Companies that fly night light shows need a small drone that acts as one coloured point in a formation of hundreds. The product is a four-rotor drone with a light and a guard round its rotors. Its colour must show to spectators below and to cameras above. It must know its own place to a few centimetres, and obey a stop command that doesn't depend on the show's data link.

Crews set out and collect the fleet by hand, in the dark, on grass or tarmac, in dew and short showers. They change batteries without tools, and a battery must not go in the wrong way round. A drone that drifts into a wall or mast should meet it with its guard. A broken guard is replaced on site with one small cross-head screwdriver. Faulty electronics must be reachable for recovery without opening the body.

The buyer is a components maker with its own tool shop and assembly line, so parts made only for this drone are welcome if their tools earn their keep. It is a middle-priced product: fleets are large and some drones are lost, so cost matters, but reliability comes first. Processes and suppliers are open.

| Need | Target or limit |
|---|---|
| Volume | 20,000 a year |
| Outer size | 314 x 314 x 150 mm high |
| Take-off mass | 550 g |
| Show | 15 min at full light, 115 W average, 25% charge left |
| Battery voltage, for existing chargers | 15.4 V nominal |
| White light, up and down | 400 lm each |
| Radio reach | 400 m |
| Sideways knock, middle of any side | 30 N |
| Hard landing | 10 g |
| Thumb push on any control | 50 N |
| Thumb force to unlock the battery | 10 N at most |
| Surfaces in reach, 25 °C night | 60 °C at most |
| Light's clearance over the ground | 10 mm |

# The design

**What fifteen minutes of light demands**

At 115 W, a 15-minute show uses 115 x 0.25 = 29 Wh. Four lithium polymer cells in series give the 15.4 V that the chargers expect, and at 2,500 mAh they hold 38.5 Wh. The show takes 75% and leaves 25%. They are rated 12C, to carry the 30 A of the pack's fuse.

Cells of 3,000 mAh would leave 38%. But they weigh 200 g against 167 g, and mass is the hard target. When new, the smaller cells just cover the 115 x 0.25 / 0.75 = 38.3 Wh that the show needs. They are 10 mm shorter, and a 12 mm foam pad fills the room behind them in the case.

My estimate is 199 g of battery, 60 g of rotors, 3 g of latch and 315 g of airframe, or 577 g. That is 27 g over the target, so I size the loads for 577 g. The 27 g has to come out of the whole airframe, since thinner shell walls can't give it alone.

**Rotor size**

I choose 130 mm propellers on a 157 mm motor square, which leaves 27 mm between neighbouring tips. Hover should take about 100 W, the boards 5 W and the two lights 9.4 W: 114 W in all.

Propellers of 100 mm would make a smaller drone. But hover power rises as the diameter falls, to about 100 x 130/100 = 130 W. The total becomes 144 W, the show takes 36 Wh, and only 6% of the charge is left. They lose.

Each rotor carries 0.577 x 9.81 / 4 = 1.4 N in hover, at about 0.015 N m and 11,000 rpm. An 1806 outrunner is rated at 0.02 N m and peaks at 0.035 N m, where I expect 3.4 N of thrust. Four give 13.6 N, or 2.4 times the weight, for gusts and climbing. The propeller sits straight on the shaft, since a reducer would add mass and noise for torque that isn't needed. Two 683 bearings carry the shaft, and a clip under the lower one holds it in against the thrust.

Each propeller screws onto the shaft by a brass M5 insert, left-handed on the clockwise rotors, so drag tightens it. It is turned home to 0.3 N m, and braking can apply only 0.035 N m.

**The shell is the frame**

A plate frame under a light cover is the usual alternative. Here it would be dead mass. Peak thrust, rounded up to 3.5 N, at 58 mm bends an arm with 203 N mm, and two shell halves screwed into a tube about 15 x 14 mm with 1.3 mm walls take that at under 2 MPa. So the body is two PC-ABS mouldings that meet at height 94. The lower one carries the motors, the battery, and the power and flight boards.

**A guard that costs little mass**

Four rings round the rotors, with the same 5 mm tip gap, need about 1,830 mm of rail. One rail round the whole drone needs about 1,120 mm. At 21.5 mm² of nylon that is 45 g against 27 g. An upright wall or mast can't get between the rotors either way, so the single rail wins.

The rail is 5 x 4.5 mm. In plan it clears the blade tips by 5 mm at the clipped corners, a little more along the sides and 3.5 mm at the lugs. With the sides and lugs 2 mm further out, the gap along the sides would be 7.5 mm, but the drone would measure 318 mm over the lugs, 4 mm too much. Eight struts hold it, from brackets under the motors, and pass about 10 mm below the tips. Y braces support the left and right sides. The front and rear have none, which leaves the hatch and battery free.

The worst span is therefore the front or rear, 150 mm between lugs. With built-in ends, 30 N gives 30 x 150 / 8 = 560 N mm, and over 16.6 mm³ that is 34 MPa. The ends yield a little, so I estimate 39 MPa, against 45 MPa for moist nylon. PA6 bends before it breaks, which suits a guard.

**Standing on the ground with a light underneath**

Skids under the belly would stand in the lower light. A leg under each motor doesn't, and gives a 157 mm square stance. Each leg is a tapering cross moulded with its strut bracket, whose webs run between the motor screws so that a driver reaches them. A 10 g landing on two feet puts 0.577 x 98 / 2 = 28 N on a leg; I estimate buckling at 80 N. TPU boots soften contact, and the lower lens clears the ground by 15 mm.

**Getting four watts out of each light**

Each light board turns up to about 4 W into heat. If only the sealed cover shed it, some 45 cm² at 15 W/m²K would run 59 K over the air, or 84 °C. So the board lies on a drawn aluminium pan whose skirt stands in the open under the cover's rim. With 21 cm² of skirt I estimate 8.7 K/W, so 25 + 8.7 x 3.95 = 59 °C. The light dims itself before 60 °C.

A 12.8 V converter feeds the lamps however full the pack is. Four green lamps in series would need 4 x 3.2 V plus about 0.9 V for the current control, or 13.7 V. So green and blue have three lamps each, and white and red have four.

**Changing the battery in the dark**

The pack slides in from the tail, under the rear rail. A rebate along one upper edge meets a filled corner of the opening, so a pack the wrong way round stops in the opening. A fin on its tail gives fingers a grip.

The latch is an acetal see-saw with a 5.9 N spring, 7.8 mm from its pivot. A thumb about 14 mm out on the other side needs 3.3 N to start and about 6 N at full travel.

Four motors at 6 A draw 24 A. The two positive blades of the connector carry 15 A each, and the pack's fuse is 30 A.

**Boards and wires in a closed body**

The power board sits over the battery bay, the flight board above it on silicone dampers, and the positioning board with its compass on top, furthest from the motor currents. The satellite antenna lies under the opal top cover. Two film antennas, one for data and one for the stop command, are on the belly's side walls. Service pads lie behind a small front hatch.

Three wires run down each arm to a plug on the power board. Two harnesses must reach the upper shell, so they hang in sleeved loops with slack to hold that shell 40 mm up while their plugs go in. Tongues and cheeks lead the loops down as the body closes, clear of the joint.

**Processes at 20,000 a year**

This volume pays for injection moulds, which ask for about 1 degree of draft and thin, even walls. The shells are PC-ABS; the light covers opal PC; rail, brackets and braces PA6; propellers PA6-GF30. Bay and pack case are PC-ABS V0, for flame resistance beside the cells. The lights' seals are pressed silicone, pans are stamped, and foam is die cut. Motors, cells, connectors and all screws but the hatch's are bought.

**Order of assembly and repair**

The lower light, bay and motors go onto the lower shell, then the power and flight boards. The finished top follows, then rail, braces, feet, propellers and pack. The braces' forks lie under the rail, so they come off first, by six screws; eight lug screws then free the rail, all from below. After that a strut bracket comes off by its motor's four screws.

**Check against the brief**

- Volume: met; every process suits it. The 80,000 strut brackets a year are one every 90 seconds in 2,000 hours, which one mould can make.
- Size: height met, 132 mm against 150 mm. The drone is drawn 313.6 x 313.6 mm over the lugs against 314 mm, but moist nylon grows by about 0.5%, or 0.8 mm over two 78 mm struts. So the lugs, and the rail's swellings under them, must be trimmed.
- Mass: missed, about 577 g against 550 g. How the shells, bay, brackets and boards can give up 27 g between them, and still carry their loads, has to be worked out.
- Show: 114 W by calculation, and 25% charge left at 115 W, which leaves nothing to spare for cells that fade with age or cold. The lighter airframe must bring the hover power down, or the cells must grow; to be tested.
- Voltage: met, 15.4 V.
- Light: about 500 lm each way expected; to be tested.
- Radio reach, stop command, positioning and showers: to be tested. The battery opening and shell joint have no seal, so the boards are lacquered.
- Knock: 39 MPa against 45 MPa, a thin margin; to be tested.
- Landing and 50 N thumb push: to be tested.
- Battery unlocking: met by calculation, 3.3 to 6 N against 10 N; the plug then takes about 15 N to pull. Wrong insertion is blocked.
- Surface temperature: 59 °C estimated at the lights, no estimate for the motors; to be tested. Warm nights cost brightness.
- Ground clearance: met, 15 mm against 10 mm.
- Guard repair and access for recovery: met. One small cross-head driver fits all 14 screws of rail and braces, and two 4.6 x 10 mm windows under the hatch reach the flight board.
- Cost: not costed; parts, assembly and tools have to be priced at 20,000 a year before release.
- Reliability: not shown; motors, battery plug and latch need a life test.

The rail lies below the blades, so it doesn't stop fingers from above, and a corner that meets a wall at more than about 30 degrees of tilt leads with its blade. So the flight board locks the motors from switch-on until a launch command given with the field clear, and again from touchdown: it holds back the run line, without which the power board drives no motor. It also holds the tilt below 25 degrees, which may cost accuracy in gusts. Both are checked on the finished drone before its first flight.

One more trade-off stays open: one corner of each light has no green or blue lamp, so it looks redder close up. The buyer has to be asked whether that will do.

The model that follows doesn't have the lighter airframe or the trimmed lugs and rail yet, and both must be put right before release.

design.py (build123d, millimetres) builds the pieces and their assembly, and ends with product, the parts list, where each made piece names the folder of its shop programs. Its other words: bodies: what moves as one, the first standing still; joins: how the copies of a body hold; joints: a tree, each at 0 in the pose drawn; after: joints that move first; holds_by: the pair that keeps a setting, or hand, or load; stops: copies that meet at the end of a range; springs: their two ends; cables: drawn only; order: each copy with the way it comes from, and how far; show: about six seconds of the product at work; comes_out: pulls right out; in_place: wound, tied or threaded where it sits; yearly: how many are made in a year; spec: the ratings, loads, sizes and flows of such a product; drives: what moves each axis; balances: it walks, flies, swims or balances. Part 1 of 3:

FILE: design.py
"""Caged light show quadcopter. The hatch is at the front (-y), the battery latch at the rear (+y)."""

import functools
import math

from build123d import *


# Shells
MOTOR = 78.5
CORNERS = [(-1, -1), (1, -1), (1, 1), (-1, 1)]  # rotors 1 to 4
WALL, RIB, DRAFT = 1.3, 0.9, 1
FLOOR, SPLIT, DECK, SKIRT = 37, 94, 113, 3  # heights of the belly's floor, the shell joint and the top deck
LIP, LIP_HIGH, LIP_PLAY = 0.6, 1, 0.1  # stepped shell joint
# A plan of the body: nose, its half flat, tail, its half flat, side, its half flat, bulge of the front and rear corners
WAIST = (47, 10, 42, 13, 45, 7, 4, 5.5)
CHIN, CHIN_Z = (45.3, 10.5, 41, 13, 41.5, 8, 4.4, 5.3), 72
BELLY = (36.5, 12, 38, 13, 35, 10, 5.5, 5)
FACET_TOP = (36, 56)  # degrees round the deck at which the side and end facets stop
LEDGE = 0.3
ARM_ANGLE, ARM_FULL = 48.5, 2.2
# Distance from the motor, half width, height above and depth below the joint
ARM_ROWS = [(2, 11.3, 6.7, 7), (6, 11.3, 6.7, 7), (11, 9.9, 6.7, 7), (16, 8.1, 6.7, 7), (22, 7.5, 6.7, 7.2), (30, 7.8, 7, 7.6), (40, 8.5, 7.6, 8.7), (58, 10.1, 9.2, 11.5)]
ARM_BLEND, ARM_SINK = 6, 0.7  # how far the arm's root spreads over the body, and how deep it runs in
POD_R, POD_HIGH = 13.5, 6  # its bore stands 0.9 off the motor's can
POD_DEEP, POD_FLOOR, POD_RELIEF = 8, 2, 6
VENT_R, VENT_WIDE, VENT_SPAN, DRAIN_X, DRAIN_D = 9.7, 2.2, 50, 32.3, 2  # slots under the motors and drains of the belly
NEST, NEST_HIGH, NEST_PLAY, PEG_D = 5.8, 1.2, 0.05, 2  # pads that locate a motor's base, and the peg that clocks its bracket
SEAT = SPLIT - POD_DEEP + POD_FLOOR
SHELL_SCREWS, SHELL_MEET = (19, 54), SPLIT - 2  # distances from the motor, and where the bosses meet
ARM_RIBS, SPINE_CLEAR = (31, 44), 0.8
BOSS_D, PILOT_D, CLEAR_D, WELL_D, WELL_END = 4.4, 1.6, 2.2, 4.2, 1.5  # for 2 mm thread-forming screws
PILOT_DEEP = 5.2

# Lights
COVER_HALF, COVER_FACE, COVER_FULL = (30.5, 34), (26.5, 29.5), 3.2
COVER_HIGH, COVER_CROWN, COVER_WALL = 7.5, 400, 1.2
DIFFUSER_FACE, DIFFUSER_Z = (28.5, 32), 15  # the lens clears the ground by this much
GASKET, GASKET_GAP, SEAL_INSETS, RING_INSET, RING_HIGH = 1.5, 1.2, (0.1, 2.3), 1.5, 2.5
LIGHT_SCREWS, LIGHT_INSET, LIGHT_CORNER, LIGHT_NOTCH = (18, 21), 3.4, 18, 23.3
SPREADER, SPREADER_HIGH, SPREADER_BEND, SPREADER_OUT, SPREADER_GAP = 0.5, 10, 1.5, 0.2, 0.3  # a pan whose skirt stands in the open air under each cover's rim
HEAT_PAD, HEAT_PAD_GAP, BOARD = 0.5, 0.4, 1.2
LIGHT_STACK, LIGHT_RISE = SPREADER + HEAT_PAD_GAP + BOARD, SPREADER_HIGH - SPREADER
LIGHT_TOP, LIGHT_LOW = DECK + LIGHT_RISE, FLOOR - LIGHT_RISE
COVER_Z, DIFFUSER_RIM = DECK + SPREADER_HIGH + GASKET_GAP, FLOOR - SPREADER_HIGH - GASKET_GAP
LIGHT_BOSS, SPIGOT_D, SPIGOT_HIGH, SPRUE_X, SPRUE_RELIEF = 5, 3.8, SPREADER + HEAT_PAD_GAP, -8, 4.4
LIGHT_WELL, DIFFUSER_WELL = LIGHT_TOP - 3, LIGHT_LOW - LIGHT_STACK - 2  # where the heads of the lights' screws bear
LEAD_X, LEAD_SLOT, COAX_HOLE, WIRE_D = 24.7, (5, 10), 4, 0.8  # the slot passes a light's plug
GROMMET_FLANGE, GROMMET_SLIT, GROMMET_GRIP, SLEEVE_WALL, SLEEVE_PLAY = 1, 0.5, 0.25, 1, 0.2
PATCH, PATCH_HIGH = 25, 4.2

# Hatch, label and power button
HATCH_WIDE, HATCH_SPAN, HATCH_R, HATCH_THICK, HATCH_PLAY = (19, 23.5), (-7.5, 8.3), 2.8, 1.2, 0.25
HATCH_SCREW, HATCH_HEAD, HATCH_HEAD_HIGH, HATCH_SHANK = -0.8, 6.2, 1.6, 7
HATCH_TAB, HATCH_TAB_END, HATCH_TAB_THICK, HATCH_SLOT = 5, -10.2, 1.2, (0.9, 0.9)
HATCH_WINDOW, HATCH_BOSS, INSERT_LONG, HATCH_FOAM, HATCH_LAND = (6.6, 4.6, 10), 7, 4, 1, (5.6, 0.7)
HATCH_DEEP = HATCH_THICK + HATCH_LAND[1]
LABEL, LABEL_MARGIN = (16, 10.5, 0.2), 0.4
BUTTON_X, BUTTON_FACE, BUTTON_SEAT, BUTTON_D, BUTTON_LONG = 18, 41, 3.8, 6.6, 3.6
BUTTON_Z, BUTTON_PANEL, BUTTON_HOLE, BUTTON_NUT, BUTTON_STROKE, BUTTON_BUSH, BUTTON_TAG, BUTTON_TAGS = SPLIT + 5.5, 9, 5.2, (7, 1.6), 0.8, 11.5, 2.5, 1.2

# Guard
RAIL_HALF, RAIL_WIDE, RAIL_CLIP = 152.5, 5, 107.3
RAIL_SIDE, RAIL_END = (147.3, 36, 84), (149.5, 20, 88)  # the distance from the centre that each pair of sides bows in to, and between which places
RAIL_CORNER, RAIL_FLARE, RAIL_BLEND, RAIL_EDGE = 32, 4.8, 4, 1.1
RAIL_SWELL, LUG_SEAT, LUG_SEAT_R = (8, 3.7), 5.4, 1  # the rail swells up on both sides of a lug: half length and radius; the seat between, and its corners
LUG_Z, RAIL_DEEP, RAIL_SINK = SPLIT, 4.5, 0.5  # the rail passes under the lugs at its full depth, and low, so that a knock runs along the struts and doesn't lift them
RAIL_Z = LUG_Z - RAIL_DEEP / 2
RAIL_GATE, RAIL_GATE_D = (RAIL_HALF, 89), 2.8  # a pad under the rail that takes the sprue
STRUT_OFFSET, STRUT_LEAN, STRUT_WIDE, LUG_OUT, LUG_NOSE = 10, 10.5, (8.4, 5.5), 73.2, 5.2
STRUT_BLENDS = (16, 7)  # between the two struts, and from each into the hub
STRUT_DEEP, STRUT_SKIN, STRUT_FLANGE, STRUT_RISE, LUG_HIGH, LUG_WALL = 6.5, 2, 1.3, (30, 65), 5.6, 2  # the blade tips pass 10 above
BRACE_WIDE, BRACE_FORK, FORK_WIDE, FORK_END, BRACE_LUG = 8.2, 132.5, 5, (149.1, 52), 48.6
BRACE_ROOT, BRACE_SCREW, BRACE_Z, BRACE_DEEP, BRACE_PILOT = 44.6, 46.5, SPLIT - 5.8, 4.2, 4.7
LEG_END, LEG_SPAN, LEG_WEB, LEG_DRAFT = 2.5, (6.4, 14), 1.1, 0.55  # a ribbed leg under each motor runs down to its foot's sole; a 150 mm PH0 driver reaches past it
FOOT_D, FOOT_SOCKET, FOOT_GRIP = (8.2, 8.8), 8, 0.2

# Rotors: 1806 outrunners with an M5 shaft end and four M2 on a 12 mm circle
BELL_D, MOTOR_HIGH = 22.4, 17
MOTOR_PCD, BASE_D, BASE_LOBE, BASE_HIGH, STATOR_D, STATOR_Z, TEETH, MAGNETS = 12, 8.6, 4.4, 4.4, 18, (6.8, 12.8), 12, 14
BEARING, BEARING_Z, SHAFT_END = (3, 7, 3), (1.6, 11), 11  # size 683
SHAFT_RELIEF, SHAFT_COLLAR = (3.8, 1.2), (7, 0.6)  # the thread's run-out groove, and the collar that the propeller is turned home on
MOTOR_WASHER = (5, 0.3)  # captive on each motor screw
PROP_D, HUB_D, CAP_D, TIP_R = 130, 14, 11, 4.6
HUB_HIGH, CAP_HIGH, CAP_SINK, BLADE_LAND = 6, 9, 1, 0.6
HUB_INSERT_D, HUB_INSERT, CAP_BORE = 6, 9.5, 6.8  # knurled M5 insert, moulded into the hub; the cap sits on the end that stands proud
# Radius, leading edge, trailing edge, blade angle, thickness, height of the chord on the blade's axis
BLADE_ROWS = [(6, 3, 3.2, 18, 2.2, 3.2), (9, 4.3, 4.9, 20, 2.2, 3.5), (13, 5.8, 7.7, 22, 2.1, 3.9), (16, 6.6, 8.8, 23, 2, 4.2), (21, 7.1, 9.1, 23, 1.9, 4.4),
              (30, 6.6, 8.4, 21, 1.7, 4.6), (40, 5.8, 7.1, 17, 1.5, 4.8), (50, 5.1, 5.9, 14, 1.3, 5), (58, 4.6, 4.9, 12, 1.2, 5.2), (66, 4.1, 4.1, 10, 1.1, 5.4)]
BLADE_ANGLES = (156, 12, 105, 38)

# Battery pack, bay and latch
VOLTS = 15.4  # four cells in series
PACK_HALF, PACK_NOSE, PACK_TAIL, PACK_CHAMFER, PACK_CORNER, PACK_WALL = 21, -37, 42.7, (13.5, -29.5), 2.5, 1.1
PACK_LOW, PACK_SEAM, PACK_TOP, PACK_DRAFT, PACK_RAKE, PACK_TRAVEL = FLOOR + 2.5, 75.8, 82.5, 0.7, 5.5, 85
WELD_STEP, WELD_PLAY, WELD_GAP, DIRECTOR = 0.8, 0.05, 0.15, (0.44, 0.35)  # the lid's rim stays this gap clear, so that only the tongue welds; its energy director's base and height
PACK_KEY, PACK_PLAY = (4.5, 2), 0.3  # a rebate along one upper edge, which a corner of the shell's mouth fills
PACK_GRIP, GRIP_LOW, GRIP_THICK = (10, 6), 48, 1.1  # an upright fin to pull the pack by: its length and the width of its lip
CELL, CELL_SEAL, PACK_FOAM = (38, 50, 8.8), (4, 1), (24, 36, 6)  # 3.6 is free over the stack, for its tape and 9 per cent of swelling
TAB_X, TAB, TAB_OUT, TAB_SLOT = 11, (6, 0.2), 1.8, (7, 1)  # the cells' tabs stand through plated slots
TAB_ROOM, TAB_FLAT, TAB_FOLD, TAB_BEND = 2.3, 0.8, (1.1, 2.5), 0.5  # each tab has an upright fold with 4 of slack; swelling lifts the top seal by 2.8, which takes 0.8 of it
PACK_BOARD_Y, PACK_BOARD = -29.2, [(16.5, 0), (16.5, 36), (14, 40.3)]
SPACER, SPACER_GAP, SPACER_POSTS = (37.4, 37, PACK_WALL), 1.7, (14.2, 7.3, 35.8)  # a wall between the cells and the board, whose parts stand 1.2 off its back
BUMPER, BUMPER_Z, BUMPER_FOAM, BUMPER_GAP, END_FOAM = (30, 3.2), 1.8, (30, 3, 1.5), 1.1, (32, 32, 12)  # padded end stops: under each cell's seal, and behind the stack
SPACER_Y = PACK_BOARD_Y + SPACER_GAP + SPACER[2]
CELL_FRONT = SPACER_Y + TAB_ROOM + CELL_SEAL[0]
BLADES, BLADE_PITCH, BLADE_Z, CONNECTOR_WIDE, CONNECTOR_DEEP = 6, 2.5, 77.5, 17, 4  # 2.5 mm blade battery connector
BLADE_LONG = (8, 8, 6.5, 6.5, 7.5, 7.5)  # earth mates first, then plus, then data and key
BAY_WALL, BAY_HALF, BAY_LONG, BAY_SCREWS = 1.2, 21.2, 27, (26.5, 13)
BAY_FOOT, ROOF, PACK_RAILS, BUTTRESS = FLOOR + WALL + 5, PACK_TOP + 1.5, PACK_LOW - 0.05, (6.8, 6.8)
LATCH_WIDE, LATCH_END, LATCH_HORN, LATCH_POCKET = 17, 56, 2.4, (9, 48.5)
PIVOT, PIN_D, PIN_LONG, PIN_KNURL, LATCH_TOP, LATCH_LIFT = (37.3, 85.6), 2, 22, (2.15, 2), 92.8, 14
LATCH_NOSE, TOOTH, TOOTH_DEEP, LATCH_ARM, LATCH_PADDLE, LATCH_PLAY = 21, 25.3, 1.8, 3.2, 5.2, 0.3
SPRING_Y, SPRING_D, SPRING_WIRE, SPRING_FITTED, SPRING_FREE = 29.5, 4, 0.5, 6.5, 8.8  # 5.9 N, which is 3.3 N at the paddle

# Boards: a socket is (ways, x, y, turn); at turn 0 its mouth looks toward -y
POWER_Z, POWER_THICK, FLIGHT_Z, RTK_Z = 89, 1.6, 97, 104.5
POWER_PLAN = [(10, -43.3), (21, -35), (26, -31), (39, -31), (39, -24), (36.4, -20), (36.4, -10.2), (34, -8.2),  # an ear reaches into each arm
              (34, 5.4), (36.4, 7.4), (36.4, 17.4), (39, 21.4), (39, 28.2), (26.6, 28.2), (24, 19.5)]
FLIGHT_PLAN = [(4.4, -37), (4.4, -40.8), (9.5, -40.8), (19, -26), (19, 19.5)]  # its two tongues lie under the hatch's windows
RTK_PLAN = [(22, -18), (22, 18)]
POWER_SCREWS, RTK_SCREWS = [(13, -33), (19.5, 16)], (18, 13)
DAMPER_SQUARE, DAMPER_Y, DAMPER_NECK = 30.5, -5, 3  # 30.5 mm flight controller pattern
SOCKET_PITCH, SOCKET_HIGH, SOCKET_MOUTH, PLUG_OUT, PLUG_MIDDLE = 1.25, 4.25, 2.45, 2.6, 2.1  # JST GH, side entry
WAYS = {"Harness": 12, "RTK": 7, "Light": 5, "Button": 2}  # each kind of lead has its own number of ways, and is wired pin to pin
POWER_SOCKETS = {"stack": (WAYS["Harness"], 0, 15.5, 180), "upper light": (WAYS["Light"], 30, -1.5, 90), "lower light": (WAYS["Light"], -30, -1.5, -90)}
FLIGHT_SOCKETS = {"stack": POWER_SOCKETS["stack"], "rtk": (WAYS["RTK"], -15.2, -2, -90)}
RTK_SOCKET, BUTTON_SOCKET, LIGHT_SOCKET = (WAYS["RTK"], -18.2, -2, -90), (WAYS["Button"], 18.4, -5.5, -90), (WAYS["Light"], 16.5, 0, 90)  # the button's is under the RTK board
MOTOR_SOCKET, MOTOR_PITCH, MOTOR_PLUG_IN, MOTOR_PLUG_OUT = (10, 7.5, 2), 2, 4, 1.6  # Molex Pico-Lock 2.0, three ways
MOTOR_SOCKET_X, MOTOR_SOCKET_YS = 32.8, {1: 23.4, -1: -26}  # rear and front
RADIO_JACKS, PATCH_JACK, BAROMETER, BARO_FOAM = [(-5.5, -24.5), (15.5, -13.5)], (10, -11), (14, 2.5), (7, 7, 3)  # the patch's jack is under the RTK board
PHASE_D, PHASE_PITCH, PHASE_SIDE = 1.3, 1.45, 4.5  # motor wires: their spacing, and place beside the spine
WIRE_PAD, WIRE_PAD_AT = (6, 7, 4.4), 26  # foam that holds the motor wires against the arm's wall
FILM, FILM_AT = (25, 7, 0.2), (-4.3, 52.5)  # film antennas
# The two harnesses that reach the upper shell hang in a sleeved loop on either side, whose slack lets that shell be held 40 above the lower one
LOOP, LOOP_BEND, LOOP_YS = [(37.5, -4), (37.5, -10), (31, -27), (37.6, -27), (39.4, -15), (39.4, 1)], 2.6, {1: -1.5, -1: 5}  # x and height over the joint; y on each side
LOOP_BORE, LOOP_WALL, LOOP_PITCH = (6.2, 0.9), 0.2, 0.85
TONGUE_DEEP, TONGUE_FLANGE, CHUTE_X, CHUTE_PLAY = 8, 1.3, 39.8, 0.4

UP = (Align.CENTER, Align.CENTER, Align.MIN)
DOWN = (Align.CENTER, Align.CENTER, Align.MAX)
CUT = Mode.SUBTRACT
ABOVE, BELOW, AHEAD, BEHIND = (0, 0, 1), (0, 0, -1), (0, -1, 0), (0, 1, 0)


def tan(degrees):
    return math.tan(math.radians(degrees))


def polar(r, degrees):
    return r * math.cos(math.radians(degrees)), r * math.sin(math.radians(degrees))


def level(z):
    return Plane.XY.offset(z)


def square(x, y):
    return [(a * x, b * y) for a, b in CORNERS]


def both_sides(points):
    """An outline from its right half."""
    return list(points) + [(-x, y) for x, y in reversed(points)]


def on_arm(corner, back, across=0):
    """The place that lies back from a motor along its arm, and across it toward the nose or tail."""
    c, s = polar(1, ARM_ANGLE)
    return corner[0] * (MOTOR - back * c - across * s), corner[1] * (MOTOR - back * s + across * c)


def four(front, rear=None):
    """The shapes of the two left arms, and their mirror images on the right ones."""
    left = [front, front.mirror(Plane.XZ) if rear is None else rear]
    return left + [s.mirror(Plane.YZ) for s in left]


def posts(places, d, tip, root, draft=DRAFT):
    """Drafted round bosses, or the holes of core pins: d across at the height tip, and wider toward root."""
    high = abs(root - tip)
    return [Solid.make_cone(d / 2, d / 2 + high * tan(draft), high, Plane((x, y, tip), z_dir=(0, 0, root - tip))) for x, y in places]


def rib(a, b, tip, root, thick=RIB):
    """A drafted rib from a to b, so thick at the height tip."""
    along, grow = Vector(*b) - Vector(*a), 2 * abs(root - tip) * tan(DRAFT / 2 + 0.1)
    middle = (Vector(*a) + Vector(*b)) / 2
    ends = [Wire.make_rect(along.length + g, thick + g, Plane(middle + Vector(0, 0, z), x_dir=along, z_dir=(0, 0, 1))) for z, g in ((tip, 0), (root, grow))]
    return Solid.make_loft(ends, ruled=True)


def even(rows, count):
    """Rows at even steps, on curves that pass through the given ones and never overshoot them."""
    steps = [math.hypot(b[0] - a[0], max(abs(v - u) for u, v in zip(a[1:], b[1:]))) for a, b in zip(rows, rows[1:])]
    rates = [[(v - u) / h for u, v in zip(a, b)] for a, b, h in zip(rows, rows[1:], steps)]
    slopes = [rates[0], *([2 * p * q / (p + q) if p * q > 0 else 0 for p, q in zip(a, b)] for a, b in zip(rates, rates[1:])), rates[-1]]
    out = []
    for i in range(count):
        s, k = i * sum(steps) / (count - 1), 0
        while k < len(steps) - 1 and s > steps[k]:
            s, k = s - steps[k], k + 1
        t, h = s / steps[k], steps[k]
        out.append([(1 + 2 * t) * (1 - t) ** 2 * a + t * (1 - t) ** 2 * h * p + t * t * (3 - 2 * t) * b + t * t * (t - 1) * h * q
                    for a, b, p, q in zip(rows[k], rows[k + 1], slopes[k], slopes[k + 1])])
    return out


# The skin


def squircle(half, z, inset=0):
    """The covers' rounded square, in eight edges: a side, a corner, an end, a corner and so on."""
    a, b = half[0] - inset, half[1] - inset

    def at(degrees):
        c, s = polar(1, degrees)
        r = (abs(c / a) ** COVER_FULL + abs(s / b) ** COVER_FULL) ** (-1 / COVER_FULL)
        return Vector(r * c, r * s, z)

    p, q = FACET_TOP
    marks = [-p, p, q, 180 - q, 180 - p, 180 + p, 180 + q, 360 - q, 360 - p]
    return Wire([Edge.make_spline([at(u + (v - u) * k / 8) for k in range(9)], [at(t + 0.01) - at(t - 0.01) for t in (u, v)]) for u, v in zip(marks, marks[1:])])


def frustum(*wires):
    return Solid.make_loft(wires, ruled=True)


def outline(sizes, z, inset=0):
    """The body's plan, in eight edges that match the squircle's: four flats and four bulged corners."""
    nose, nose_flat, tail, tail_flat, side, side_flat, front_bulge, rear_bulge = sizes
    x, y = side - inset, side_flat - inset / 4
    rear, front = (tail_flat - inset / 4, tail - inset), (nose_flat - inset / 4, inset - nose)
    points = [Vector(*p, z) for p in ((x, -y), (x, y), rear, (-rear[0], rear[1]), (-x, y), (-x, -y), (-front[0], front[1]), front, (x, -y))]
    bulges = (0, rear_bulge, 0, rear_bulge, 0, front_bulge, 0, front_bulge)
    return Wire([Edge.make_three_point_arc(p, (p + q) / 2 + (q - p).normalized().cross(Vector(0, 0, bulge - inset / 10)), q) if bulge else Edge.make_line(p, q)
                 for p, q, bulge in zip(points, points[1:], bulges)])


def arch(end, way, back, half, high):
    """Thirteen points over the upper (1) or lower (-1) half of the front (-1) or rear (1) left arm."""
    points = []
    for k in range(13):
        c, s = polar(1, 15 * k)
        r = (abs(c) ** ARM_FULL + abs(s) ** ARM_FULL) ** (-1 / ARM_FULL)
        points.append(Vector(*on_arm((1, end), back, r * c * (half - r * s * high * tan(2 * DRAFT))), SPLIT + way * r * s * high))
    return points


@functools.cache
def arm_arches(end, way, inset):
    """The arm's sections from the pod inward. The last six bend out along the body: the blend at its root."""
    rows = even(ARM_ROWS, 20)
    near = [(rows[max(k - 1, 0)], rows[min(k + 1, len(rows) - 1)]) for k in range(len(rows))]
    arches = [arch(end, way, r[0] + inset / 4, *(r[i] - inset * math.hypot(1, (b[i] - a[i]) / (b[0] - a[0])) for i in (1, 2 if way > 0 else 3))) for r, (a, b) in zip(rows, near)]

    def meet(start, along):
        return min(hull(way, inset).find_intersection_points(Axis(start + Vector(0, 0, way * 0.01), along)), key=lambda hit: (hit[0] - start).length)

    curves, middle = [], (arches[-1][0] + arches[-1][-1]) / 2
    for k, (before, start) in enumerate(zip(*arches[-2:])):
        knee, normal = meet(start, start - before)
        if k in (0, 12):
            normal = Vector(normal.X, normal.Y, 0).normalized()
        spread = (start - middle - normal * (start - middle).dot(normal)).normalized() * (ARM_BLEND + inset / 2)
        curves.append((start, knee, meet(knee + spread, normal)[0] - normal * ARM_SINK))
    for t in (0.18, 0.37, 0.55, 0.72, 0.87, 1):
        points = [a * (1 - t) ** 2 + b * 2 * t * (1 - t) + c * t * t for a, b, c in curves]
        arches.append([Vector(p.X, p.Y, p.Z if 0 < k < 12 else SPLIT) for k, p in enumerate(points)])
    return arches


@functools.cache
def arm(end, way, inset=0):
    """Half of a left arm as a solid. With an inset: its room, which reaches past the joint."""
    past, sections = 1.5 * bool(inset), []
    for points in (*arm_arches(end, way, inset), arch(end, way, 90, 9, 8)):
        inward = (points[-1] - points[0]).normalized()
        ways = [(inward * tan(2 * DRAFT) + Vector(0, 0, way * sign)) * abs(points[k].Z - SPLIT) for sign, k in ((1, 1), (-1, 11))]
        drop, flare = Vector(0, 0, -way * past), inward * past * tan(DRAFT)
        foot = [points[-1], points[-1] + drop + flare, points[0] + drop - flare, points[0]] if past else [points[-1], points[0]]
        sections.append(Wire([Edge.make_spline(points, ways, parameters=list(range(13)), scale=False), *(Edge.make_line(p, q) for p, q in zip(foot, foot[1:]))]))
    return Solid(Shell([Face(sections[0]), *Shell.make_loft(sections[:-1]).faces(), *Shell.make_loft(sections[-2:], ruled=True).faces(), Face(sections[-1])]))


def arms(way, inset=0):
    return four(arm(-1, way, inset), arm(1, way, inset))


@functools.cache
def hull(way, inset=0):
    """The faceted centre above (1) or below (-1) the joint. With an inset: its room, which reaches past the joint."""
    past, lean = 2 * bool(inset), tan(2 * DRAFT)
    rim = outline(WAIST, SPLIT - way * past, inset - past * lean)
    knee = outline(WAIST, SPLIT + way * (SKIRT - inset * 0.4), inset + SKIRT * lean)
    if way > 0:
        return frustum(rim, knee, squircle(COVER_HALF, DECK - inset, inset * 0.75 - LEDGE))
    return frustum(rim, knee, outline(CHIN, CHIN_Z, inset), outline(BELLY, FLOOR + inset, inset * 0.8))


def pod(way):
    """The round end of the front left arm."""
    high, edge = (POD_HIGH, 0.6) if way > 0 else (POD_DEEP, 2)
    with BuildPart() as end:
        add(posts([(MOTOR, -MOTOR)], 2 * (POD_R - high * tan(DRAFT)), SPLIT + way * high, SPLIT))
        fillet(end.edges().sort_by(Axis.Z)[-1 if way > 0 else 0], edge)
    return end.part.solid()


def pod_rooms(way, inset=WALL):
    """The bores that the motors stand in."""
    tip = SPLIT + POD_HIGH + 2 if way > 0 else SEAT + inset - WALL
    return posts(square(MOTOR, MOTOR), 2 * (POD_R - inset - abs(tip - SPLIT) * tan(DRAFT)), tip, SPLIT - 2.5 * way)


@functools.cache
def skin(way):
    """The solid outside of the upper (1) or lower (-1) shell."""
    return hull(way).fuse(*arms(way)).fuse(*four(pod(way)))


def joint_plan(inset, z):
    """The outline of the shell joint, moved in."""
    strips = []
    for end in (-1, 1):
        edges = [[Vector(points[k].X, points[k].Y) for points in arm_arches(end, -1, inset)] for k in (0, -1)]
        strips.append(Face(Wire([*(Edge.make_spline(e) for e in edges), *(Edge.make_line(edges[0][k], edges[1][k]) for k in (0, -1))])))
    with BuildSketch() as plan:
        add([Face(outline(WAIST, 0, inset)), *four(*strips)])
        with Locations(*square(MOTOR, MOTOR)):
            Circle(POD_R - inset)
    return plan.face().translate((0, 0, z))


def facet(low, high, outward):
    """The plane in the middle of a facet, with y up its slope; low and high are its edges' distances from the axis."""
    out, low = Vector(*outward), low - SKIRT * tan(2 * DRAFT)
    normal = out * (DECK - SPLIT - SKIRT) + Vector(0, 0, low - high - LEDGE)
    return Plane(out * (low + high + LEDGE) / 2 + Vector(0, 0, (DECK + SPLIT + SKIRT) / 2), x_dir=Vector(0, 0, 1).cross(out), z_dir=normal)


HATCH = facet(WAIST[0], COVER_HALF[1], (0, -1))
SIDE_FACET = facet(WAIST[4], COVER_HALF[0], (1, 0))
BUTTON = Plane((BUTTON_X, BUTTON_FACE, BUTTON_Z), x_dir=(1, 0, 0), z_dir=(0, 1, 0))
SHELL_BOSSES = [on_arm(c, back) for c in CORNERS for back in SHELL_SCREWS]


def hatch_plan(grow=0):
    with BuildSketch() as plan:
        Polygon(*both_sides([(HATCH_WIDE[0] / 2 + grow, HATCH_SPAN[0] - grow), (HATCH_WIDE[1] / 2 + grow, HATCH_SPAN[1] + grow)]), align=None)
        fillet(plan.vertices(), HATCH_R + grow)
    return plan.sketch


def hatch_opening(reach):
    """The hatch's recess and its two service windows."""
    apart, wide, long = HATCH_WINDOW
    with BuildPart() as opening:
        with BuildSketch(HATCH.offset(-HATCH_DEEP)):
            add(hatch_plan(HATCH_PLAY))
        extrude(amount=reach)
        with BuildSketch(HATCH.offset(-HATCH_DEEP)):
            with Locations((-apart, 1), (apart, 1)):
                RectangleRounded(wide, long, 1)
        extrude(amount=-WALL)
    return opening.part


def locating_ring(z, way):
    """The low wall that carries the gasket inside a heat spreader's skirt"""
    top = z + way * RING_HIGH
    return frustum(squircle(COVER_HALF, z - way * 0.3, RING_INSET - 0.03), squircle(COVER_HALF, top, RING_INSET + 0.05)).cut(
        frustum(squircle(COVER_HALF, z - way * 0.5, RING_INSET + 1.1), squircle(COVER_HALF, top + way * 0.2, RING_INSET + 1)))


def button_block(half, near, far, tip, root):
    """A drafted block round the button, between two depths behind its face."""
    y = BUTTON_FACE - (near + far) / 2
    return rib((BUTTON_X - half, y), (BUTTON_X + half, y), tip, root, far - near)


def light_seats(seat, wall, way, d):
    """Shoulders for the heat spreader, with spigots through it and its soft pad: the screws clamp the board on these. The fifth takes the sprue."""
    return posts(square(*LIGHT_SCREWS), d, seat, wall - way * 0.3) + posts(square(*LIGHT_SCREWS) + [(way * SPRUE_X, 0)], SPIGOT_D, seat + way * SPIGOT_HIGH, wall - way * 0.3)


TONGUE_X, TONGUE_HALF = LOOP[-1][0] + LOOP_BORE[1] / 2 + LOOP_WALL, LOOP_BORE[0] / 2 + LOOP_WALL + 0.2 + RIB


def loop_tongues():
    """A channel on each side, which hangs past the joint between a harness and the wall. The harness is taped into it, and so can't get into the joint"""
    tip, tongues = SPLIT - TONGUE_DEEP, []
    for side, y in LOOP_YS.items():
        back, flange = side * (TONGUE_X + RIB / 2), TONGUE_HALF - RIB / 2
        web = rib((back, y - flange), (back, y + flange), tip, DECK)
        tongues.append(web.fuse(*(rib((side * (TONGUE_X - TONGUE_FLANGE), v), (side * (TONGUE_X + RIB - 0.1), v), tip + 1, DECK) for v in (y - flange, y + flange))))
    keep = hull(1, WALL / 2).fuse(Solid.make_box(2 * (WAIST[4] - 2), 30, TONGUE_DEEP + 1, Plane((2 - WAIST[4], -15, tip - 1))))
    return [tongue & keep for tongue in tongues]


def loop_chutes():
    """Two cheeks on each side wall, which lead a harness's loop and its tongue down past the power board"""
    half = TONGUE_HALF + CHUTE_PLAY + RIB / 2
    return [rib((side * CHUTE_X, y + v), (side * WAIST[4], y + v), SPLIT - 1, CHIN_Z - 8) & hull(-1, WALL / 2) for side, y in LOOP_YS.items() for v in (-half, half)]


@functools.cache
def upper_shell_moulding():
    def on_hatch(up, out):
        return tuple(HATCH.from_local_coords((0, up, out)))[1:]

    with BuildPart() as pads:  # backing for the hatch's recess, its insert and the button
        low, high = on_hatch(-9.5, -HATCH_DEEP - WALL), on_hatch(9.8, -HATCH_DEEP - WALL)
        with BuildSketch(Plane.YZ):
            Polygon((-WAIST[0], low[1]), low, high, (high[0], DECK), (-WAIST[0], DECK), align=None)
        extrude(amount=HATCH_WIDE[1] / 2 + 1.2, both=True)
        deep = -HATCH_DEEP - INSERT_LONG
        low, high = on_hatch(HATCH_SCREW - HATCH_BOSS / 2, deep), on_hatch(HATCH_SCREW + HATCH_BOSS / 2, deep)
        with BuildSketch(Plane.YZ):
            Polygon(on_hatch(HATCH_SCREW - HATCH_BOSS / 2, -HATCH_DEEP - 0.8), low, high, (high[0] - 0.2, high[1] + 7.5), align=None)
        extrude(amount=HATCH_BOSS / 2, both=True)
        add(button_block(BUTTON_SEAT - 0.3, 1, BUTTON_PANEL - 0.08, SPLIT + LIP_HIGH + 0.5, DECK))
        add(hull(1, WALL / 2), mode=Mode.INTERSECT)
    with BuildPart() as shell:
        add(skin(1))
        add(button_block(BUTTON_SEAT, 0, BUTTON_PANEL, BUTTON_Z + BUTTON_SEAT, SPLIT))
        with BuildSketch(level(SPLIT)):  # brow over the latch
            with Locations((0, WAIST[2] - 1)):
                Rectangle(LATCH_WIDE, 2.4)
        extrude(amount=SKIRT + 2, taper=2 * DRAFT)
        add([hull(1, WALL), *arms(1, WALL), *pod_rooms(1)], mode=CUT)
        add([pads.part, button_block(BUTTON_SEAT - 0.4, 0.5, 5, SPLIT + LIP_HIGH + 0.5, BUTTON_Z + BUTTON_SEAT - 0.5)])
        extrude(joint_plan(LIP, SPLIT - 1), amount=1 + LIP_HIGH + LIP_PLAY, dir=(0, 0, 1), mode=CUT)
        add(hatch_opening(4), mode=CUT)
        with BuildSketch(SIDE_FACET):  # recess for the label
            RectangleRounded(*(a + 2 * LABEL_MARGIN for a in LABEL[:2]), 0.8 + LABEL_MARGIN)
        extrude(amount=LABEL[2], both=True, mode=CUT)
        with Locations(BUTTON):
            Cylinder(BUTTON_HOLE / 2, BUTTON_PANEL + 1, align=DOWN, mode=CUT)
            Cylinder(BUTTON_D / 2 + 0.1, 2, align=UP, mode=CUT)
        # Spine and screw bosses of each arm
        spine = rib(on_arm((1, 1), SHELL_SCREWS[0]), on_arm((1, 1), SHELL_SCREWS[1]), SPLIT + SPINE_CLEAR, DECK - 6)
        bosses = posts([on_arm((1, 1), back) for back in SHELL_SCREWS], BOSS_D, SHELL_MEET, DECK - 6)
        keep = arm(1, 1, WALL / 2).fuse(*posts([on_arm((1, 1), back) for back in SHELL_SCREWS], 2 * BOSS_D, SHELL_MEET - 1, SPLIT + 1))
        add(four((spine.fuse(*bosses) & keep).solid()))
        add(posts(SHELL_BOSSES, PILOT_D, SHELL_MEET + PILOT_DEEP + 1.5, SHELL_MEET, 0.5), mode=CUT)
        add(loop_tongues())
        # Deck: seats of the upper light, posts of the RTK board, ways for the leads
        add([locating_ring(DECK, 1), *light_seats(LIGHT_TOP, DECK, 1, WELL_D + 2.2), *posts(square(*RTK_SCREWS), BOSS_D, RTK_Z + BOARD, DECK - 0.6)])
        add(posts(square(*RTK_SCREWS), PILOT_D, RTK_Z + BOARD + PILOT_DEEP + 0.6, RTK_Z + BOARD, 0.5), mode=CUT)
        add(posts(square(*LIGHT_SCREWS), WELL_D, LIGHT_WELL, DECK - WALL - 0.2) + posts(square(*LIGHT_SCREWS), CLEAR_D, LIGHT_WELL - 0.2, LIGHT_TOP + LIGHT_STACK, 0.5), mode=CUT)
        with BuildSketch(level(DECK - WALL - 0.2)):
            Circle(COAX_HOLE / 2)
            with Locations((LEAD_X, 0)):
                RectangleRounded(*LEAD_SLOT, 1)
        extrude(amount=WALL + 0.4, mode=CUT)
    return shell.part


def make_upper_shell():
    with BuildPart() as shell:
        add(upper_shell_moulding())
        with Locations(HATCH.location * Pos(0, HATCH_SCREW)):  # for the M3 insert
            Cylinder(2, HATCH_DEEP + INSERT_LONG + 1.5, align=DOWN, mode=CUT)
    return shell.part


MOTOR_HOLES = [polar(MOTOR_PCD / 2, 90 * k) for k in range(4)]


def motor_vents(outward):
    """Three slots round a motor's base, for its cooling air and for rain; none lies toward the struts"""
    with BuildSketch() as vents:
        for turn in (90, 180, 270):
            SlotArc(Edge.make_circle(VENT_R, start_angle=outward + turn - VENT_SPAN / 2, end_angle=outward + turn + VENT_SPAN / 2), VENT_WIDE)
    return vents.sketch


def motor_nest():
    """Four sloping pads between the lobes of a motor's base, which centre and clock it"""
    near = BASE_LOBE / 2 + NEST_PLAY
    with BuildPart() as nest:
        with BuildSketch(level(SEAT - 0.1)):
            with Locations(*square((NEST + near) / 2, (NEST + near) / 2)):
                Rectangle(NEST - near, NEST - near)
            Circle(BASE_D / 2 + 2 * NEST_PLAY, mode=CUT)
        extrude(amount=NEST_HIGH + 0.1, taper=10)
    return nest.part


def battery_mouth():
    """The opening in the tail that the pack goes through. Its sill is level with the floor's rails, and its filled corner refuses a pack that is the wrong way round"""
    side, top = PACK_HALF + PACK_PLAY, PACK_TOP + PACK_PLAY
    key = side - PACK_KEY[0], top - PACK_KEY[1]
    with BuildPart() as mouth:
        with BuildSketch(Plane.XZ.offset(-BAY_LONG - 1)) as opening:
            Polygon((-side, PACK_RAILS), (side, PACK_RAILS), (side, key[1]), key, (key[0], top), (-side, top), align=None)
            fillet(opening.vertices(), 0.6)
        extrude(amount=-PACK_TRAVEL, taper=-DRAFT / 2)
    return mouth.part


def latch_slot():
    return rib((0, WAIST[2] - 3), (0, WAIST[2] + 1), PACK_TOP - 1, SPLIT + 2, LATCH_WIDE + 2 * LATCH_PLAY)


def brace_lugs():
    with BuildPart() as lugs:
        with BuildSketch(level(SPLIT)):
            with BuildLine():
                ThreePointArc((WAIST[4] - 0.8, 6.6), (WAIST[4] + 1.4, 4.8), (BRACE_LUG, BRACE_WIDE / 2))
                Line((BRACE_LUG, BRACE_WIDE / 2), (BRACE_LUG, 0))
                Line((WAIST[4] - 0.8, 6.6), (WAIST[4] - 0.8, 0))
                mirror(about=Plane.XZ)
            make_face()
        extrude(amount=SPLIT - BRACE_Z, dir=(0, 0, -1), taper=DRAFT)
        mirror(about=Plane.YZ)
    return lugs.part


def make_lower_shell():
    """All but its rim and the two lugs lies under the upper shell"""
    inside = FLOOR + WALL
    with BuildPart() as shell:
        add(skin(-1))
        add(brace_lugs())
        extrude(joint_plan(LIP + LIP_PLAY, SPLIT), amount=LIP_HIGH, dir=(0, 0, 1))
        add([hull(-1, WALL), *arms(-1, WALL), *pod_rooms(-1)], mode=CUT)
        # Spine, cross ribs and screw wells of each arm; the wires run on the side that has no cross ribs
        wells = [on_arm((1, 1), back) for back in SHELL_SCREWS]
        ribs = [rib(wells[0], wells[1], SPLIT - SPINE_CLEAR, SPLIT - 14), *(rib(on_arm((1, 1), back), on_arm((1, 1), back, -10), SPLIT - 1.2, SPLIT - 14) for back in ARM_RIBS)]
        frame = ribs[0].fuse(*ribs[1:], *posts(wells, WELL_D + 2.2, SHELL_MEET, SPLIT - 14)).cut(*posts(wells, BOSS_D + 0.5, SHELL_MEET, SPLIT + 1))
        add(four((frame & arm(1, -1, WALL / 2)).solid()))
        add(posts(SHELL_BOSSES, WELL_D, SHELL_MEET - WELL_END, SPLIT - 14), mode=CUT)
        with BuildSketch(level(SHELL_MEET + 0.2)):
            with Locations(*SHELL_BOSSES):
                Circle(CLEAR_D / 2)
        extrude(amount=-2, mode=CUT)
        # Motor seats: four M2 on a 12 mm circle, round a relief for the shaft's clip; the base's nest; the hole for the bracket's peg
        with BuildSketch(level(SEAT + 0.2)):
            with Locations(*square(MOTOR, MOTOR)):
                Circle(POD_RELIEF / 2)
                with Locations(*MOTOR_HOLES):
                    Circle(CLEAR_D / 2)
            for x, y in square(MOTOR, MOTOR):
                with Locations((x, y)):
                    outward = math.degrees(math.atan2(y, x))
                    add(motor_vents(outward))
                    with Locations(polar(VENT_R, outward)):
                        Circle(PEG_D / 2 + 0.1)
        extrude(amount=-POD_FLOOR - 1, mode=CUT)
        with Locations(*square(MOTOR, MOTOR)):
            add(motor_nest())
        add(posts([(-BRACE_SCREW, 0), (BRACE_SCREW, 0)], PILOT_D, BRACE_Z + BRACE_PILOT, BRACE_Z, 0.5), mode=CUT)
        add(loop_chutes())
        # Floor: rails and bosses of the bay above it, seats of the lower light below it, and two drains outside the light's gasket
        add([rib((x, -32), (x, BELLY[2] - WALL / 2), PACK_RAILS, inside - 0.3, 1.2) for x in (-12, 12)])
        add(posts(square(*BAY_SCREWS), BOSS_D, BAY_FOOT, inside - 0.3))
        add(posts(square(*BAY_SCREWS), PILOT_D, BAY_FOOT - PILOT_DEEP, BAY_FOOT, 0.5), mode=CUT)
        add([locating_ring(FLOOR, -1), *light_seats(LIGHT_LOW, FLOOR, -1, LIGHT_BOSS)])
        add(posts(square(*LIGHT_SCREWS), PILOT_D, DIFFUSER_WELL + 11, LIGHT_LOW - SPIGOT_HIGH, 0.5), mode=CUT)
        with BuildSketch(level(FLOOR - 0.2)):
            with Locations((-LEAD_X, 0)):
                RectangleRounded(*LEAD_SLOT, 1)
            with Locations((-DRAIN_X, 0), (DRAIN_X, 0)):
                Circle(DRAIN_D / 2)
        extrude(amount=WALL + 0.4, mode=CUT)
        add([battery_mouth(), latch_slot()], mode=CUT)
    return shell.part


# Lights


def cover_body(inset=0):
    """The top cover as a solid on z = 0. With an inset: its room."""
    lean = [(b - a) / COVER_HIGH for a, b in zip(COVER_HALF, COVER_FACE)]
    past = bool(inset)
    with BuildPart() as body:
        add(frustum(*(squircle([a + k * z for a, k in zip(COVER_HALF, lean)], z, inset * 1.15) for z in (-past, COVER_HIGH + 1))))
        with Locations((0, 0, COVER_HIGH + 0.5 - COVER_CROWN)):
            Sphere(COVER_CROWN - inset, rotation=(90, 0, 0), mode=Mode.INTERSECT)
        fillet(body.faces().filter_by(GeomType.SPHERE)[0].outer_wire().edges(), 0.9 - inset / 3)
    return body.part


def make_top_cover():
    foot = LIGHT_TOP + LIGHT_STACK - COVER_Z
    with BuildPart() as cover:
        add(cover_body())
        add(cover_body(COVER_WALL), mode=CUT)
        add(posts(square(*LIGHT_SCREWS), BOSS_D, foot, COVER_HIGH - 1.1))
        add(posts(square(*LIGHT_SCREWS), PILOT_D, foot + PILOT_DEEP + 0.1, foot, 0.5), mode=CUT)
    return cover.part


DIFFUSER_DEEP = DIFFUSER_RIM - DIFFUSER_Z


def diffuser_body(inset=0):
    """The lower diffuser as a solid on z = 0. With an inset: its room."""
    with BuildPart() as body:
        add(frustum(squircle(DIFFUSER_FACE, inset, inset), squircle(COVER_HALF, DIFFUSER_DEEP + bool(inset), inset)))
        fillet(body.faces().sort_by(Axis.Z)[0].edges(), 2.6 - inset)
    return body.part


def make_diffuser():
    """The lower light's bowl, with four screw wells"""
    top = LIGHT_LOW - LIGHT_STACK - DIFFUSER_Z
    with BuildPart() as bowl:
        add(diffuser_body())
        add(diffuser_body(COVER_WALL), mode=CUT)
        add(posts(square(*LIGHT_SCREWS), WELL_D + 2.2, top, COVER_WALL / 2, 0.6))
        add(posts(square(*LIGHT_SCREWS), WELL_D, DIFFUSER_WELL - DIFFUSER_Z, -0.1, 0.6), mode=CUT)
        with Locations(*((x, y, top) for x, y in square(*LIGHT_SCREWS))):
            Cylinder(CLEAR_D / 2, 5, mode=CUT)
    return bowl.part


def make_gasket():
    """A soft cord round the shell's low wall, which the heat spreader's skirt squeezes by a fifth"""
    with BuildPart() as gasket:
        extrude(Face(squircle(COVER_HALF, 0, RING_INSET - GASKET), [squircle(COVER_HALF, 0, RING_INSET)]), amount=GASKET, dir=(0, 0, 1))
        fillet([e for f in gasket.faces().filter_by(Axis.Z) for e in f.edges()], 0.6)
    return gasket.part


def make_cover_seal():
    """Sits on the heat spreader's round shoulder, and is squeezed by a fifth under a light cover's rim"""
    outer, inner = (squircle(COVER_HALF, 0, inset) for inset in SEAL_INSETS)
    with BuildPart() as seal:
        extrude(Face(outer, [inner]), amount=SPREADER + GASKET, dir=(0, 0, 1))
        fillet(seal.faces().sort_by(Axis.Z)[-1].edges(), 0.4)
        add(spreader_body(), mode=CUT)
    return seal.part


def make_grommet():
    """Closes the slot to a light and grips its wires, which go in sideways by the slit; its sleeve keeps them off the heat spreader's edge. z = 0 is the wall's inner face"""
    high = WALL + SPREADER_HIGH
    with BuildPart() as grommet:
        with BuildSketch():
            RectangleRounded(*(a + 2 * GROMMET_FLANGE for a in LEAD_SLOT), 1 + GROMMET_FLANGE)
        extrude(amount=-GROMMET_FLANGE)
        with BuildSketch():
            RectangleRounded(*(a + 2 * GROMMET_GRIP for a in LEAD_SLOT), 1.2)
        extrude(amount=WALL + 1)
        chamfer(grommet.faces().sort_by(Axis.Z)[-1].edges(), 0.3)
        with BuildSketch(level(WALL + 1)):
            RectangleRounded(*(a - 2 * SLEEVE_PLAY for a in LEAD_SLOT), 1.4)
            RectangleRounded(*(a - 2 * (SLEEVE_PLAY + SLEEVE_WALL) for a in LEAD_SLOT), 0.5, mode=CUT)
        extrude(amount=high - WALL - 1)
        chamfer(grommet.faces().sort_by(Axis.Z)[-1].outer_wire().edges(), 0.3)
        with BuildSketch():
            with GridLocations(0, SOCKET_PITCH, 1, WAYS["Light"]):
                Circle(WIRE_D / 2)
            with Locations((0, LEAD_SLOT[1] / 4)):
                Rectangle(GROMMET_SLIT, LEAD_SLOT[1])
        extrude(amount=high, both=True, mode=CUT)
    return grommet.part


def light_holes(screw):
    """Diameter and place of each hole through a light: its screws, the coax and the shell's sprue."""
    return [(screw, at) for at in square(*LIGHT_SCREWS)] + [(COAX_HOLE, (0, 0)), (SPRUE_RELIEF, (SPRUE_X, 0))]

def light_plan(hole):
    """Outline of the light board and its pad, notched for the harness."""
    with BuildSketch() as plan:
        RectangleRounded(*(2 * (a - LIGHT_INSET) for a in COVER_HALF), LIGHT_CORNER)
        with Locations((COVER_HALF[0], 0)):
            RectangleRounded(2 * (COVER_HALF[0] - LIGHT_NOTCH), LEAD_SLOT[1], 1.5, mode=CUT)
        for d, at in light_holes(hole):
            with Locations(at):
                Circle(d / 2, mode=CUT)
    return plan.sketch


def spreader_body(inset=0, past=0):
    """The heat spreader as a solid; z = 0 is the inside of its face. With an inset: its room. past: how far it runs on beyond the skirt's edge."""
    low, high = SPREADER_GAP - LIGHT_RISE - past, SPREADER - inset
    with BuildPart() as body:
        add(frustum(*(squircle(COVER_HALF, z, inset - SPREADER_OUT + (z + LIGHT_RISE) * tan(DRAFT)) for z in (low, high))))
        fillet(body.faces().sort_by(Axis.Z)[-1].edges(), SPREADER_BEND - inset)
    return body.part


def make_heat_spreader():
    """Takes a light's 3.2 to 4 W of heat out to 21 cm2 of skirt: with the cover's share 8.7 K/W in flight, or 53 to 59 C at full output on a 25 C night. The light turns down before it reaches 60 C"""
    with BuildPart() as pan:
        add(spreader_body())
        add(spreader_body(SPREADER, 1), mode=CUT)
        with BuildSketch():
            for d, at in light_holes(SPIGOT_D + 0.3):
                with Locations(at):
                    Circle(d / 2)
            with Locations((LEAD_X, 0)):
                RectangleRounded(*LEAD_SLOT, 1)
        extrude(amount=2 * SPREADER, both=True, mode=CUT)
    return pan.part


def make_thermal_pad():
    with BuildPart() as pad:
        extrude(light_plan(SPRUE_RELIEF), amount=HEAT_PAD)
    return pad.part


def make_light_board():
    with BuildPart() as board:
        extrude(light_plan(CLEAR_D), amount=BOARD)
    return board.part


def make_patch_antenna():
    with BuildPart() as patch:
        with BuildSketch():
            RectangleRounded(PATCH, PATCH, 3)
        extrude(amount=PATCH_HIGH - 0.1)
        with BuildSketch(level(PATCH_HIGH - 0.1)):
            Rectangle(PATCH - 5, PATCH - 5)
        extrude(amount=0.1)
    return patch.part


# Hatch, label and power button


def make_hatch():
    with BuildPart() as hatch:
        extrude(hatch_plan(), amount=-HATCH_THICK)
        with BuildSketch():  # pull tab
            with Locations((0, (HATCH_TAB_END + HATCH_SCREW) / 2)):
                RectangleRounded(HATCH_TAB, HATCH_SCREW - HATCH_TAB_END, 0.6)
            with Locations((0, HATCH_SCREW)):
                Circle(HATCH_HEAD / 2 + 0.1)
        extrude(amount=HATCH_TAB_THICK)
        add(posts([(0, HATCH_SCREW)], HATCH_LAND[0], -HATCH_DEEP, -HATCH_THICK / 2))  # the screw clamps on this land
        with Locations((0, HATCH_SCREW)):
            Cylinder(1.6, 6, mode=CUT)
    return hatch.part


def make_hatch_seal():
    """Closed-cell foam, squeezed by 30 per cent"""
    with BuildPart() as seal:
        with BuildSketch():
            add(hatch_plan())
            with Locations((0, HATCH_SCREW)):
                Circle(HATCH_LAND[0] / 2 + 0.2, mode=CUT)
        extrude(amount=HATCH_FOAM)
    return seal.part


def make_hatch_screw():
    with BuildPart() as screw:
        Cylinder(HATCH_HEAD / 2, HATCH_HEAD_HIGH, align=UP)
        fillet(screw.edges().sort_by(Axis.Z)[-1], 1)
        Cylinder(1.5, HATCH_SHANK, align=DOWN)
        with Locations((0, 0, HATCH_HEAD_HIGH)):
            Box(HATCH_HEAD + 1, *HATCH_SLOT, align=DOWN, mode=CUT)
    return screw.part


def make_label():
    with BuildPart() as label:
        with BuildSketch():
            RectangleRounded(*LABEL[:2], 0.8)
        extrude(amount=LABEL[2])
    return label.part


def make_button_body():
    """A sealed push switch with an M5 x 0.5 bush and a knurled bezel."""
    with BuildPart() as body:
        Cylinder(BUTTON_D / 2, BUTTON_LONG, align=UP)
        chamfer(body.edges().sort_by(Axis.Z)[-1], 0.3)
        with BuildSketch(level(BUTTON_LONG)):
            with PolarLocations(BUTTON_D / 2, 20):
                Circle(0.25)
        extrude(amount=-1.4, mode=CUT)
        with BuildSketch(level(1.2)):
            Circle(BUTTON_D)
            Circle(BUTTON_D / 2 - 0.3, mode=CUT)
        extrude(amount=0.5, mode=CUT)
        Cylinder(2.5, BUTTON_BUSH, align=DOWN)
        with Locations((-BUTTON_TAGS, 0, -BUTTON_BUSH), (BUTTON_TAGS, 0, -BUTTON_BUSH)):
            Box(0.3, 1.4, BUTTON_TAG, align=DOWN)
        with Locations((0, 0, BUTTON_LONG)):
            Cylinder(2.25, 2 + BUTTON_STROKE, align=DOWN, mode=CUT)
    return body.part


def make_button_nut():
    with BuildPart() as nut:
        with BuildSketch():
            RegularPolygon(BUTTON_NUT[0] / 2, 6, major_radius=False)
            Circle(2.5, mode=CUT)
        extrude(amount=-BUTTON_NUT[1])
    return nut.part


def make_button_plunger():
    with BuildPart() as plunger:
        with Locations((0, 0, BUTTON_LONG - 2)):
            Cylinder(2.2, 2 + BUTTON_STROKE, align=UP)
        fillet(plunger.edges().sort_by(Axis.Z)[-1], 0.4)
    return plunger.part


# Guard


def on_strut(out, across=0):
    """A place on the strut that runs to the side rail, from the rear left motor's axis."""
    return out + across * math.sin(math.radians(STRUT_LEAN)), STRUT_OFFSET - out * tan(STRUT_LEAN) + across * math.cos(math.radians(STRUT_LEAN))


LUG = tuple(MOTOR + v for v in on_strut(LUG_OUT))
LUGS = square(*LUG) + square(*LUG[::-1])
HUB_TOP = SPLIT - POD_DEEP


def lug_saddle():
    """The swelling on the rail that a lug lies in, with the strut along x; z = 0 is the rail's middle."""
    with BuildPart() as saddle:
        with BuildSketch():
            Ellipse(*RAIL_SWELL[::-1])
            split(bisect_by=Plane.YZ)
        revolve(axis=Axis.Y, revolution_arc=-180)
        split(bisect_by=level(RAIL_DEEP / 2 - RAIL_EDGE / 2))
        with BuildSketch(Plane.YZ):
            with Locations((0, RAIL_DEEP / 2)):
                RectangleRounded(LUG_SEAT + 2 * LUG_SEAT_R, RAIL_DEEP, LUG_SEAT_R, align=(Align.CENTER, Align.MIN))
        extrude(amount=RAIL_FLARE, both=True, mode=CUT)
    return saddle.part


def make_guard_rail():
    with BuildLine() as path:
        quarter = [RAIL_SIDE[:2], (RAIL_HALF, RAIL_SIDE[2]), (RAIL_HALF, RAIL_CLIP), (RAIL_CLIP, RAIL_HALF), (RAIL_END[2], RAIL_HALF), RAIL_END[1::-1]]
        Polyline(*both_sides([(x, -y) for x, y in reversed(quarter)] + quarter), close=True)
    with BuildSketch() as middle:
        make_face(path.edges())
        for corner, radius in zip(quarter, (200, 30, RAIL_CORNER, RAIL_CORNER, 40, 400)):
            fillet([v for v in middle.vertices() if math.dist((abs(v.X), abs(v.Y)), corner) < 0.01], radius)
    with BuildPart() as rail:
        with BuildSketch(level(RAIL_Z)) as plan:
            add(Face(middle.wire().offset_2d(RAIL_WIDE / 2), [middle.wire().offset_2d(-RAIL_WIDE / 2)]))
            plain = plan.vertices()
            with Locations(*LUGS):
                Circle(RAIL_FLARE)
            fillet([v for v in plan.vertices() if 2 < middle.wire().distance_to(v) < RAIL_WIDE / 2 + 0.01 and min(v.distance_to(p) for p in plain) > 0.01], RAIL_BLEND)
        extrude(amount=RAIL_DEEP / 2, both=True)
        fillet([e for f in rail.faces().filter_by(Axis.Z) for e in f.edges()], RAIL_EDGE)
        with PolarLocations(0, 4):
            with Locations(Location((*LUG, RAIL_Z), -STRUT_LEAN), Location((*LUG[::-1], RAIL_Z), 90 + STRUT_LEAN)):
                add(lug_saddle())
        with Locations(*((x, y, RAIL_Z - RAIL_DEEP / 2) for x, y in LUGS)):  # each screw's hole and the seat of its head
            Cylinder(CLEAR_D / 2, 2 * RAIL_DEEP, align=UP, mode=CUT)
            Cylinder(WELL_D / 2, RAIL_SINK, align=UP, mode=CUT)
        add(posts(square(*FORK_END), BOSS_D - 0.2, BRACE_Z, RAIL_Z))  # bosses for the braces' forks
        add(posts(square(*FORK_END), PILOT_D, BRACE_Z + BRACE_PILOT, BRACE_Z, 0.5), mode=CUT)
        add(posts([RAIL_GATE], RAIL_GATE_D, BRACE_Z, RAIL_Z, 5))
    return rail.part


def under_ramp(low, high, start, end, reach):
    """All that lies under a line which rises from low to high between start and end, with round knees."""
    with BuildSketch() as side:
        Polygon((0, 0), (reach, 0), (reach, high), (end, high), (start, low), (0, low), align=None)
        fillet([v for v in side.vertices() if 0 < v.X < reach], 20)
    return side.sketch


def under_strut(depth, lug_depth):
    """All that lies so deep under the bracket's upper face."""
    with BuildPart() as cone:
        with BuildSketch(Plane.XZ):
            add(under_ramp(HUB_TOP - depth, LUG_Z + LUG_HIGH - lug_depth, *STRUT_RISE, 160))
        revolve(axis=Axis.Z)
    return cone.part.rotate(Axis.Z, 225)


def bracket_plan():
    tip = LUG_OUT + LUG_NOSE
    bar = [on_strut(7, -STRUT_WIDE[0] / 2), on_strut(tip, -STRUT_WIDE[1] / 2), on_strut(tip, STRUT_WIDE[1] / 2), on_strut(7, STRUT_WIDE[0] / 2)]
    with BuildSketch() as plan:
        Polygon(*bar, align=None)
        Polygon(*(p[::-1] for p in reversed(bar)), align=None)
        Circle(POD_R - 0.4)
        fillet([v for v in plan.vertices() if abs(v.X - v.Y) < 0.01 and v.X > 0], STRUT_BLENDS[0])
        fillet([v for v in plan.vertices() if abs(math.hypot(v.X, v.Y) - POD_R + 0.4) < 0.01 and min(v.X, v.Y) > 0.1], STRUT_BLENDS[1])
        fillet([v for v in plan.vertices() if max(v.X, v.Y) > LUG_OUT], 2)
    return plan.sketch


def bracket_groove(flange, skin_left):
    """The channel under the hub and the struts"""
    with BuildPart() as groove:
        with BuildSketch(level(HUB_TOP - STRUT_DEEP - 1)):
            add(bracket_plan())
            Circle(LUG_OUT - LUG_WALL, mode=Mode.INTERSECT)
            offset(amount=-flange, kind=Kind.INTERSECTION)
        extrude(amount=25, taper=DRAFT)
        add(under_strut(skin_left, skin_left), mode=Mode.INTERSECT)
    return groove.part


def leg():
    """A tapering cross, whose webs run between the motor's screws; its straight end takes the foot"""
    sections = []
    for z, span in ((LEG_END, LEG_SPAN[0]), (LEG_END + FOOT_SOCKET, LEG_SPAN[0] + 2 * FOOT_SOCKET * tan(DRAFT)), (HUB_TOP - STRUT_SKIN / 2, LEG_SPAN[1])):
        a, b = span / 2, LEG_WEB / 2 + (z - LEG_END) * tan(LEG_DRAFT)
        sections.append(Wire.make_polygon([Vector(x, y, z).rotate(Axis.Z, 45 + 90 * k) for k in range(4) for x, y in ((a, -b), (a, b), (b, b))]))
    return frustum(*sections)


def make_foot():
    """A short soft boot, pushed onto a leg until its solid sole meets the leg's end"""
    high = LEG_END + FOOT_SOCKET
    with BuildPart() as foot:
        Cone(FOOT_D[0] / 2, FOOT_D[1] / 2, high, align=UP)
        fillet(foot.edges().sort_by(Axis.Z)[0], 1.2)
        add(posts([(0, 0)], LEG_SPAN[0] - 2 * FOOT_GRIP, LEG_END, high), mode=CUT)
        chamfer(foot.faces().sort_by(Axis.Z)[-1].inner_wires()[0].edges(), 0.4)
    return foot.part


def make_strut_bracket():
    with BuildPart() as bracket:
        with BuildSketch(level(HUB_TOP - STRUT_DEEP - 1)):
            add(bracket_plan())
        extrude(amount=25, taper=DRAFT)
        add(under_strut(0, 0), mode=Mode.INTERSECT)
        tops = [f for f in bracket.faces() if f.normal_at().Z > 0.5]
        fillet([e for f in tops for e in f.edges() if sum(e in g.edges() for g in tops) == 1], 1.1)
        add([under_strut(STRUT_DEEP, LUG_HIGH), bracket_groove(STRUT_FLANGE, STRUT_SKIN)], mode=CUT)
        add(leg())
        with Locations((0, 0, HUB_TOP)):  # pilot in the pod's relief, and the peg that clocks it
            Cylinder(POD_RELIEF / 2 - 0.1, NEST_HIGH, align=UP)
            with Locations(polar(VENT_R, 45)):
                Cylinder(PEG_D / 2, NEST_HIGH, align=UP)
            chamfer(bracket.edges().filter_by(GeomType.CIRCLE).filter_by_position(Axis.Z, HUB_TOP + NEST_HIGH - 0.01, HUB_TOP + NEST_HIGH + 0.01), 0.3)
            Cylinder(1.6, NEST_HIGH, align=UP, mode=CUT)
            with Locations(*MOTOR_HOLES):
                Cylinder(CLEAR_D / 2, 6, mode=CUT)
        with BuildSketch(level(HUB_TOP)):
            add(motor_vents(45))
        extrude(amount=-STRUT_SKIN - 0.2, mode=CUT)
        add(posts([on_strut(LUG_OUT), on_strut(LUG_OUT)[::-1]], PILOT_D, LUG_Z + LUG_HIGH - 0.8, LUG_Z, 0.5), mode=CUT)
    return bracket.part


def brace_underside():
    """All that lies under the brace: its flanges run out toward the forks' ends"""
    low, high = BRACE_Z - BRACE_DEEP, BRACE_Z - STRUT_SKIN
    with BuildPart() as wedge:
        with BuildSketch(Plane.XZ):
            Polygon((0, 0), (200, 0), (200, high), (FORK_END[0] - 3, high), (BRACE_FORK + 4, low), (0, low), align=None)
        extrude(amount=100, both=True)
    return wedge.part
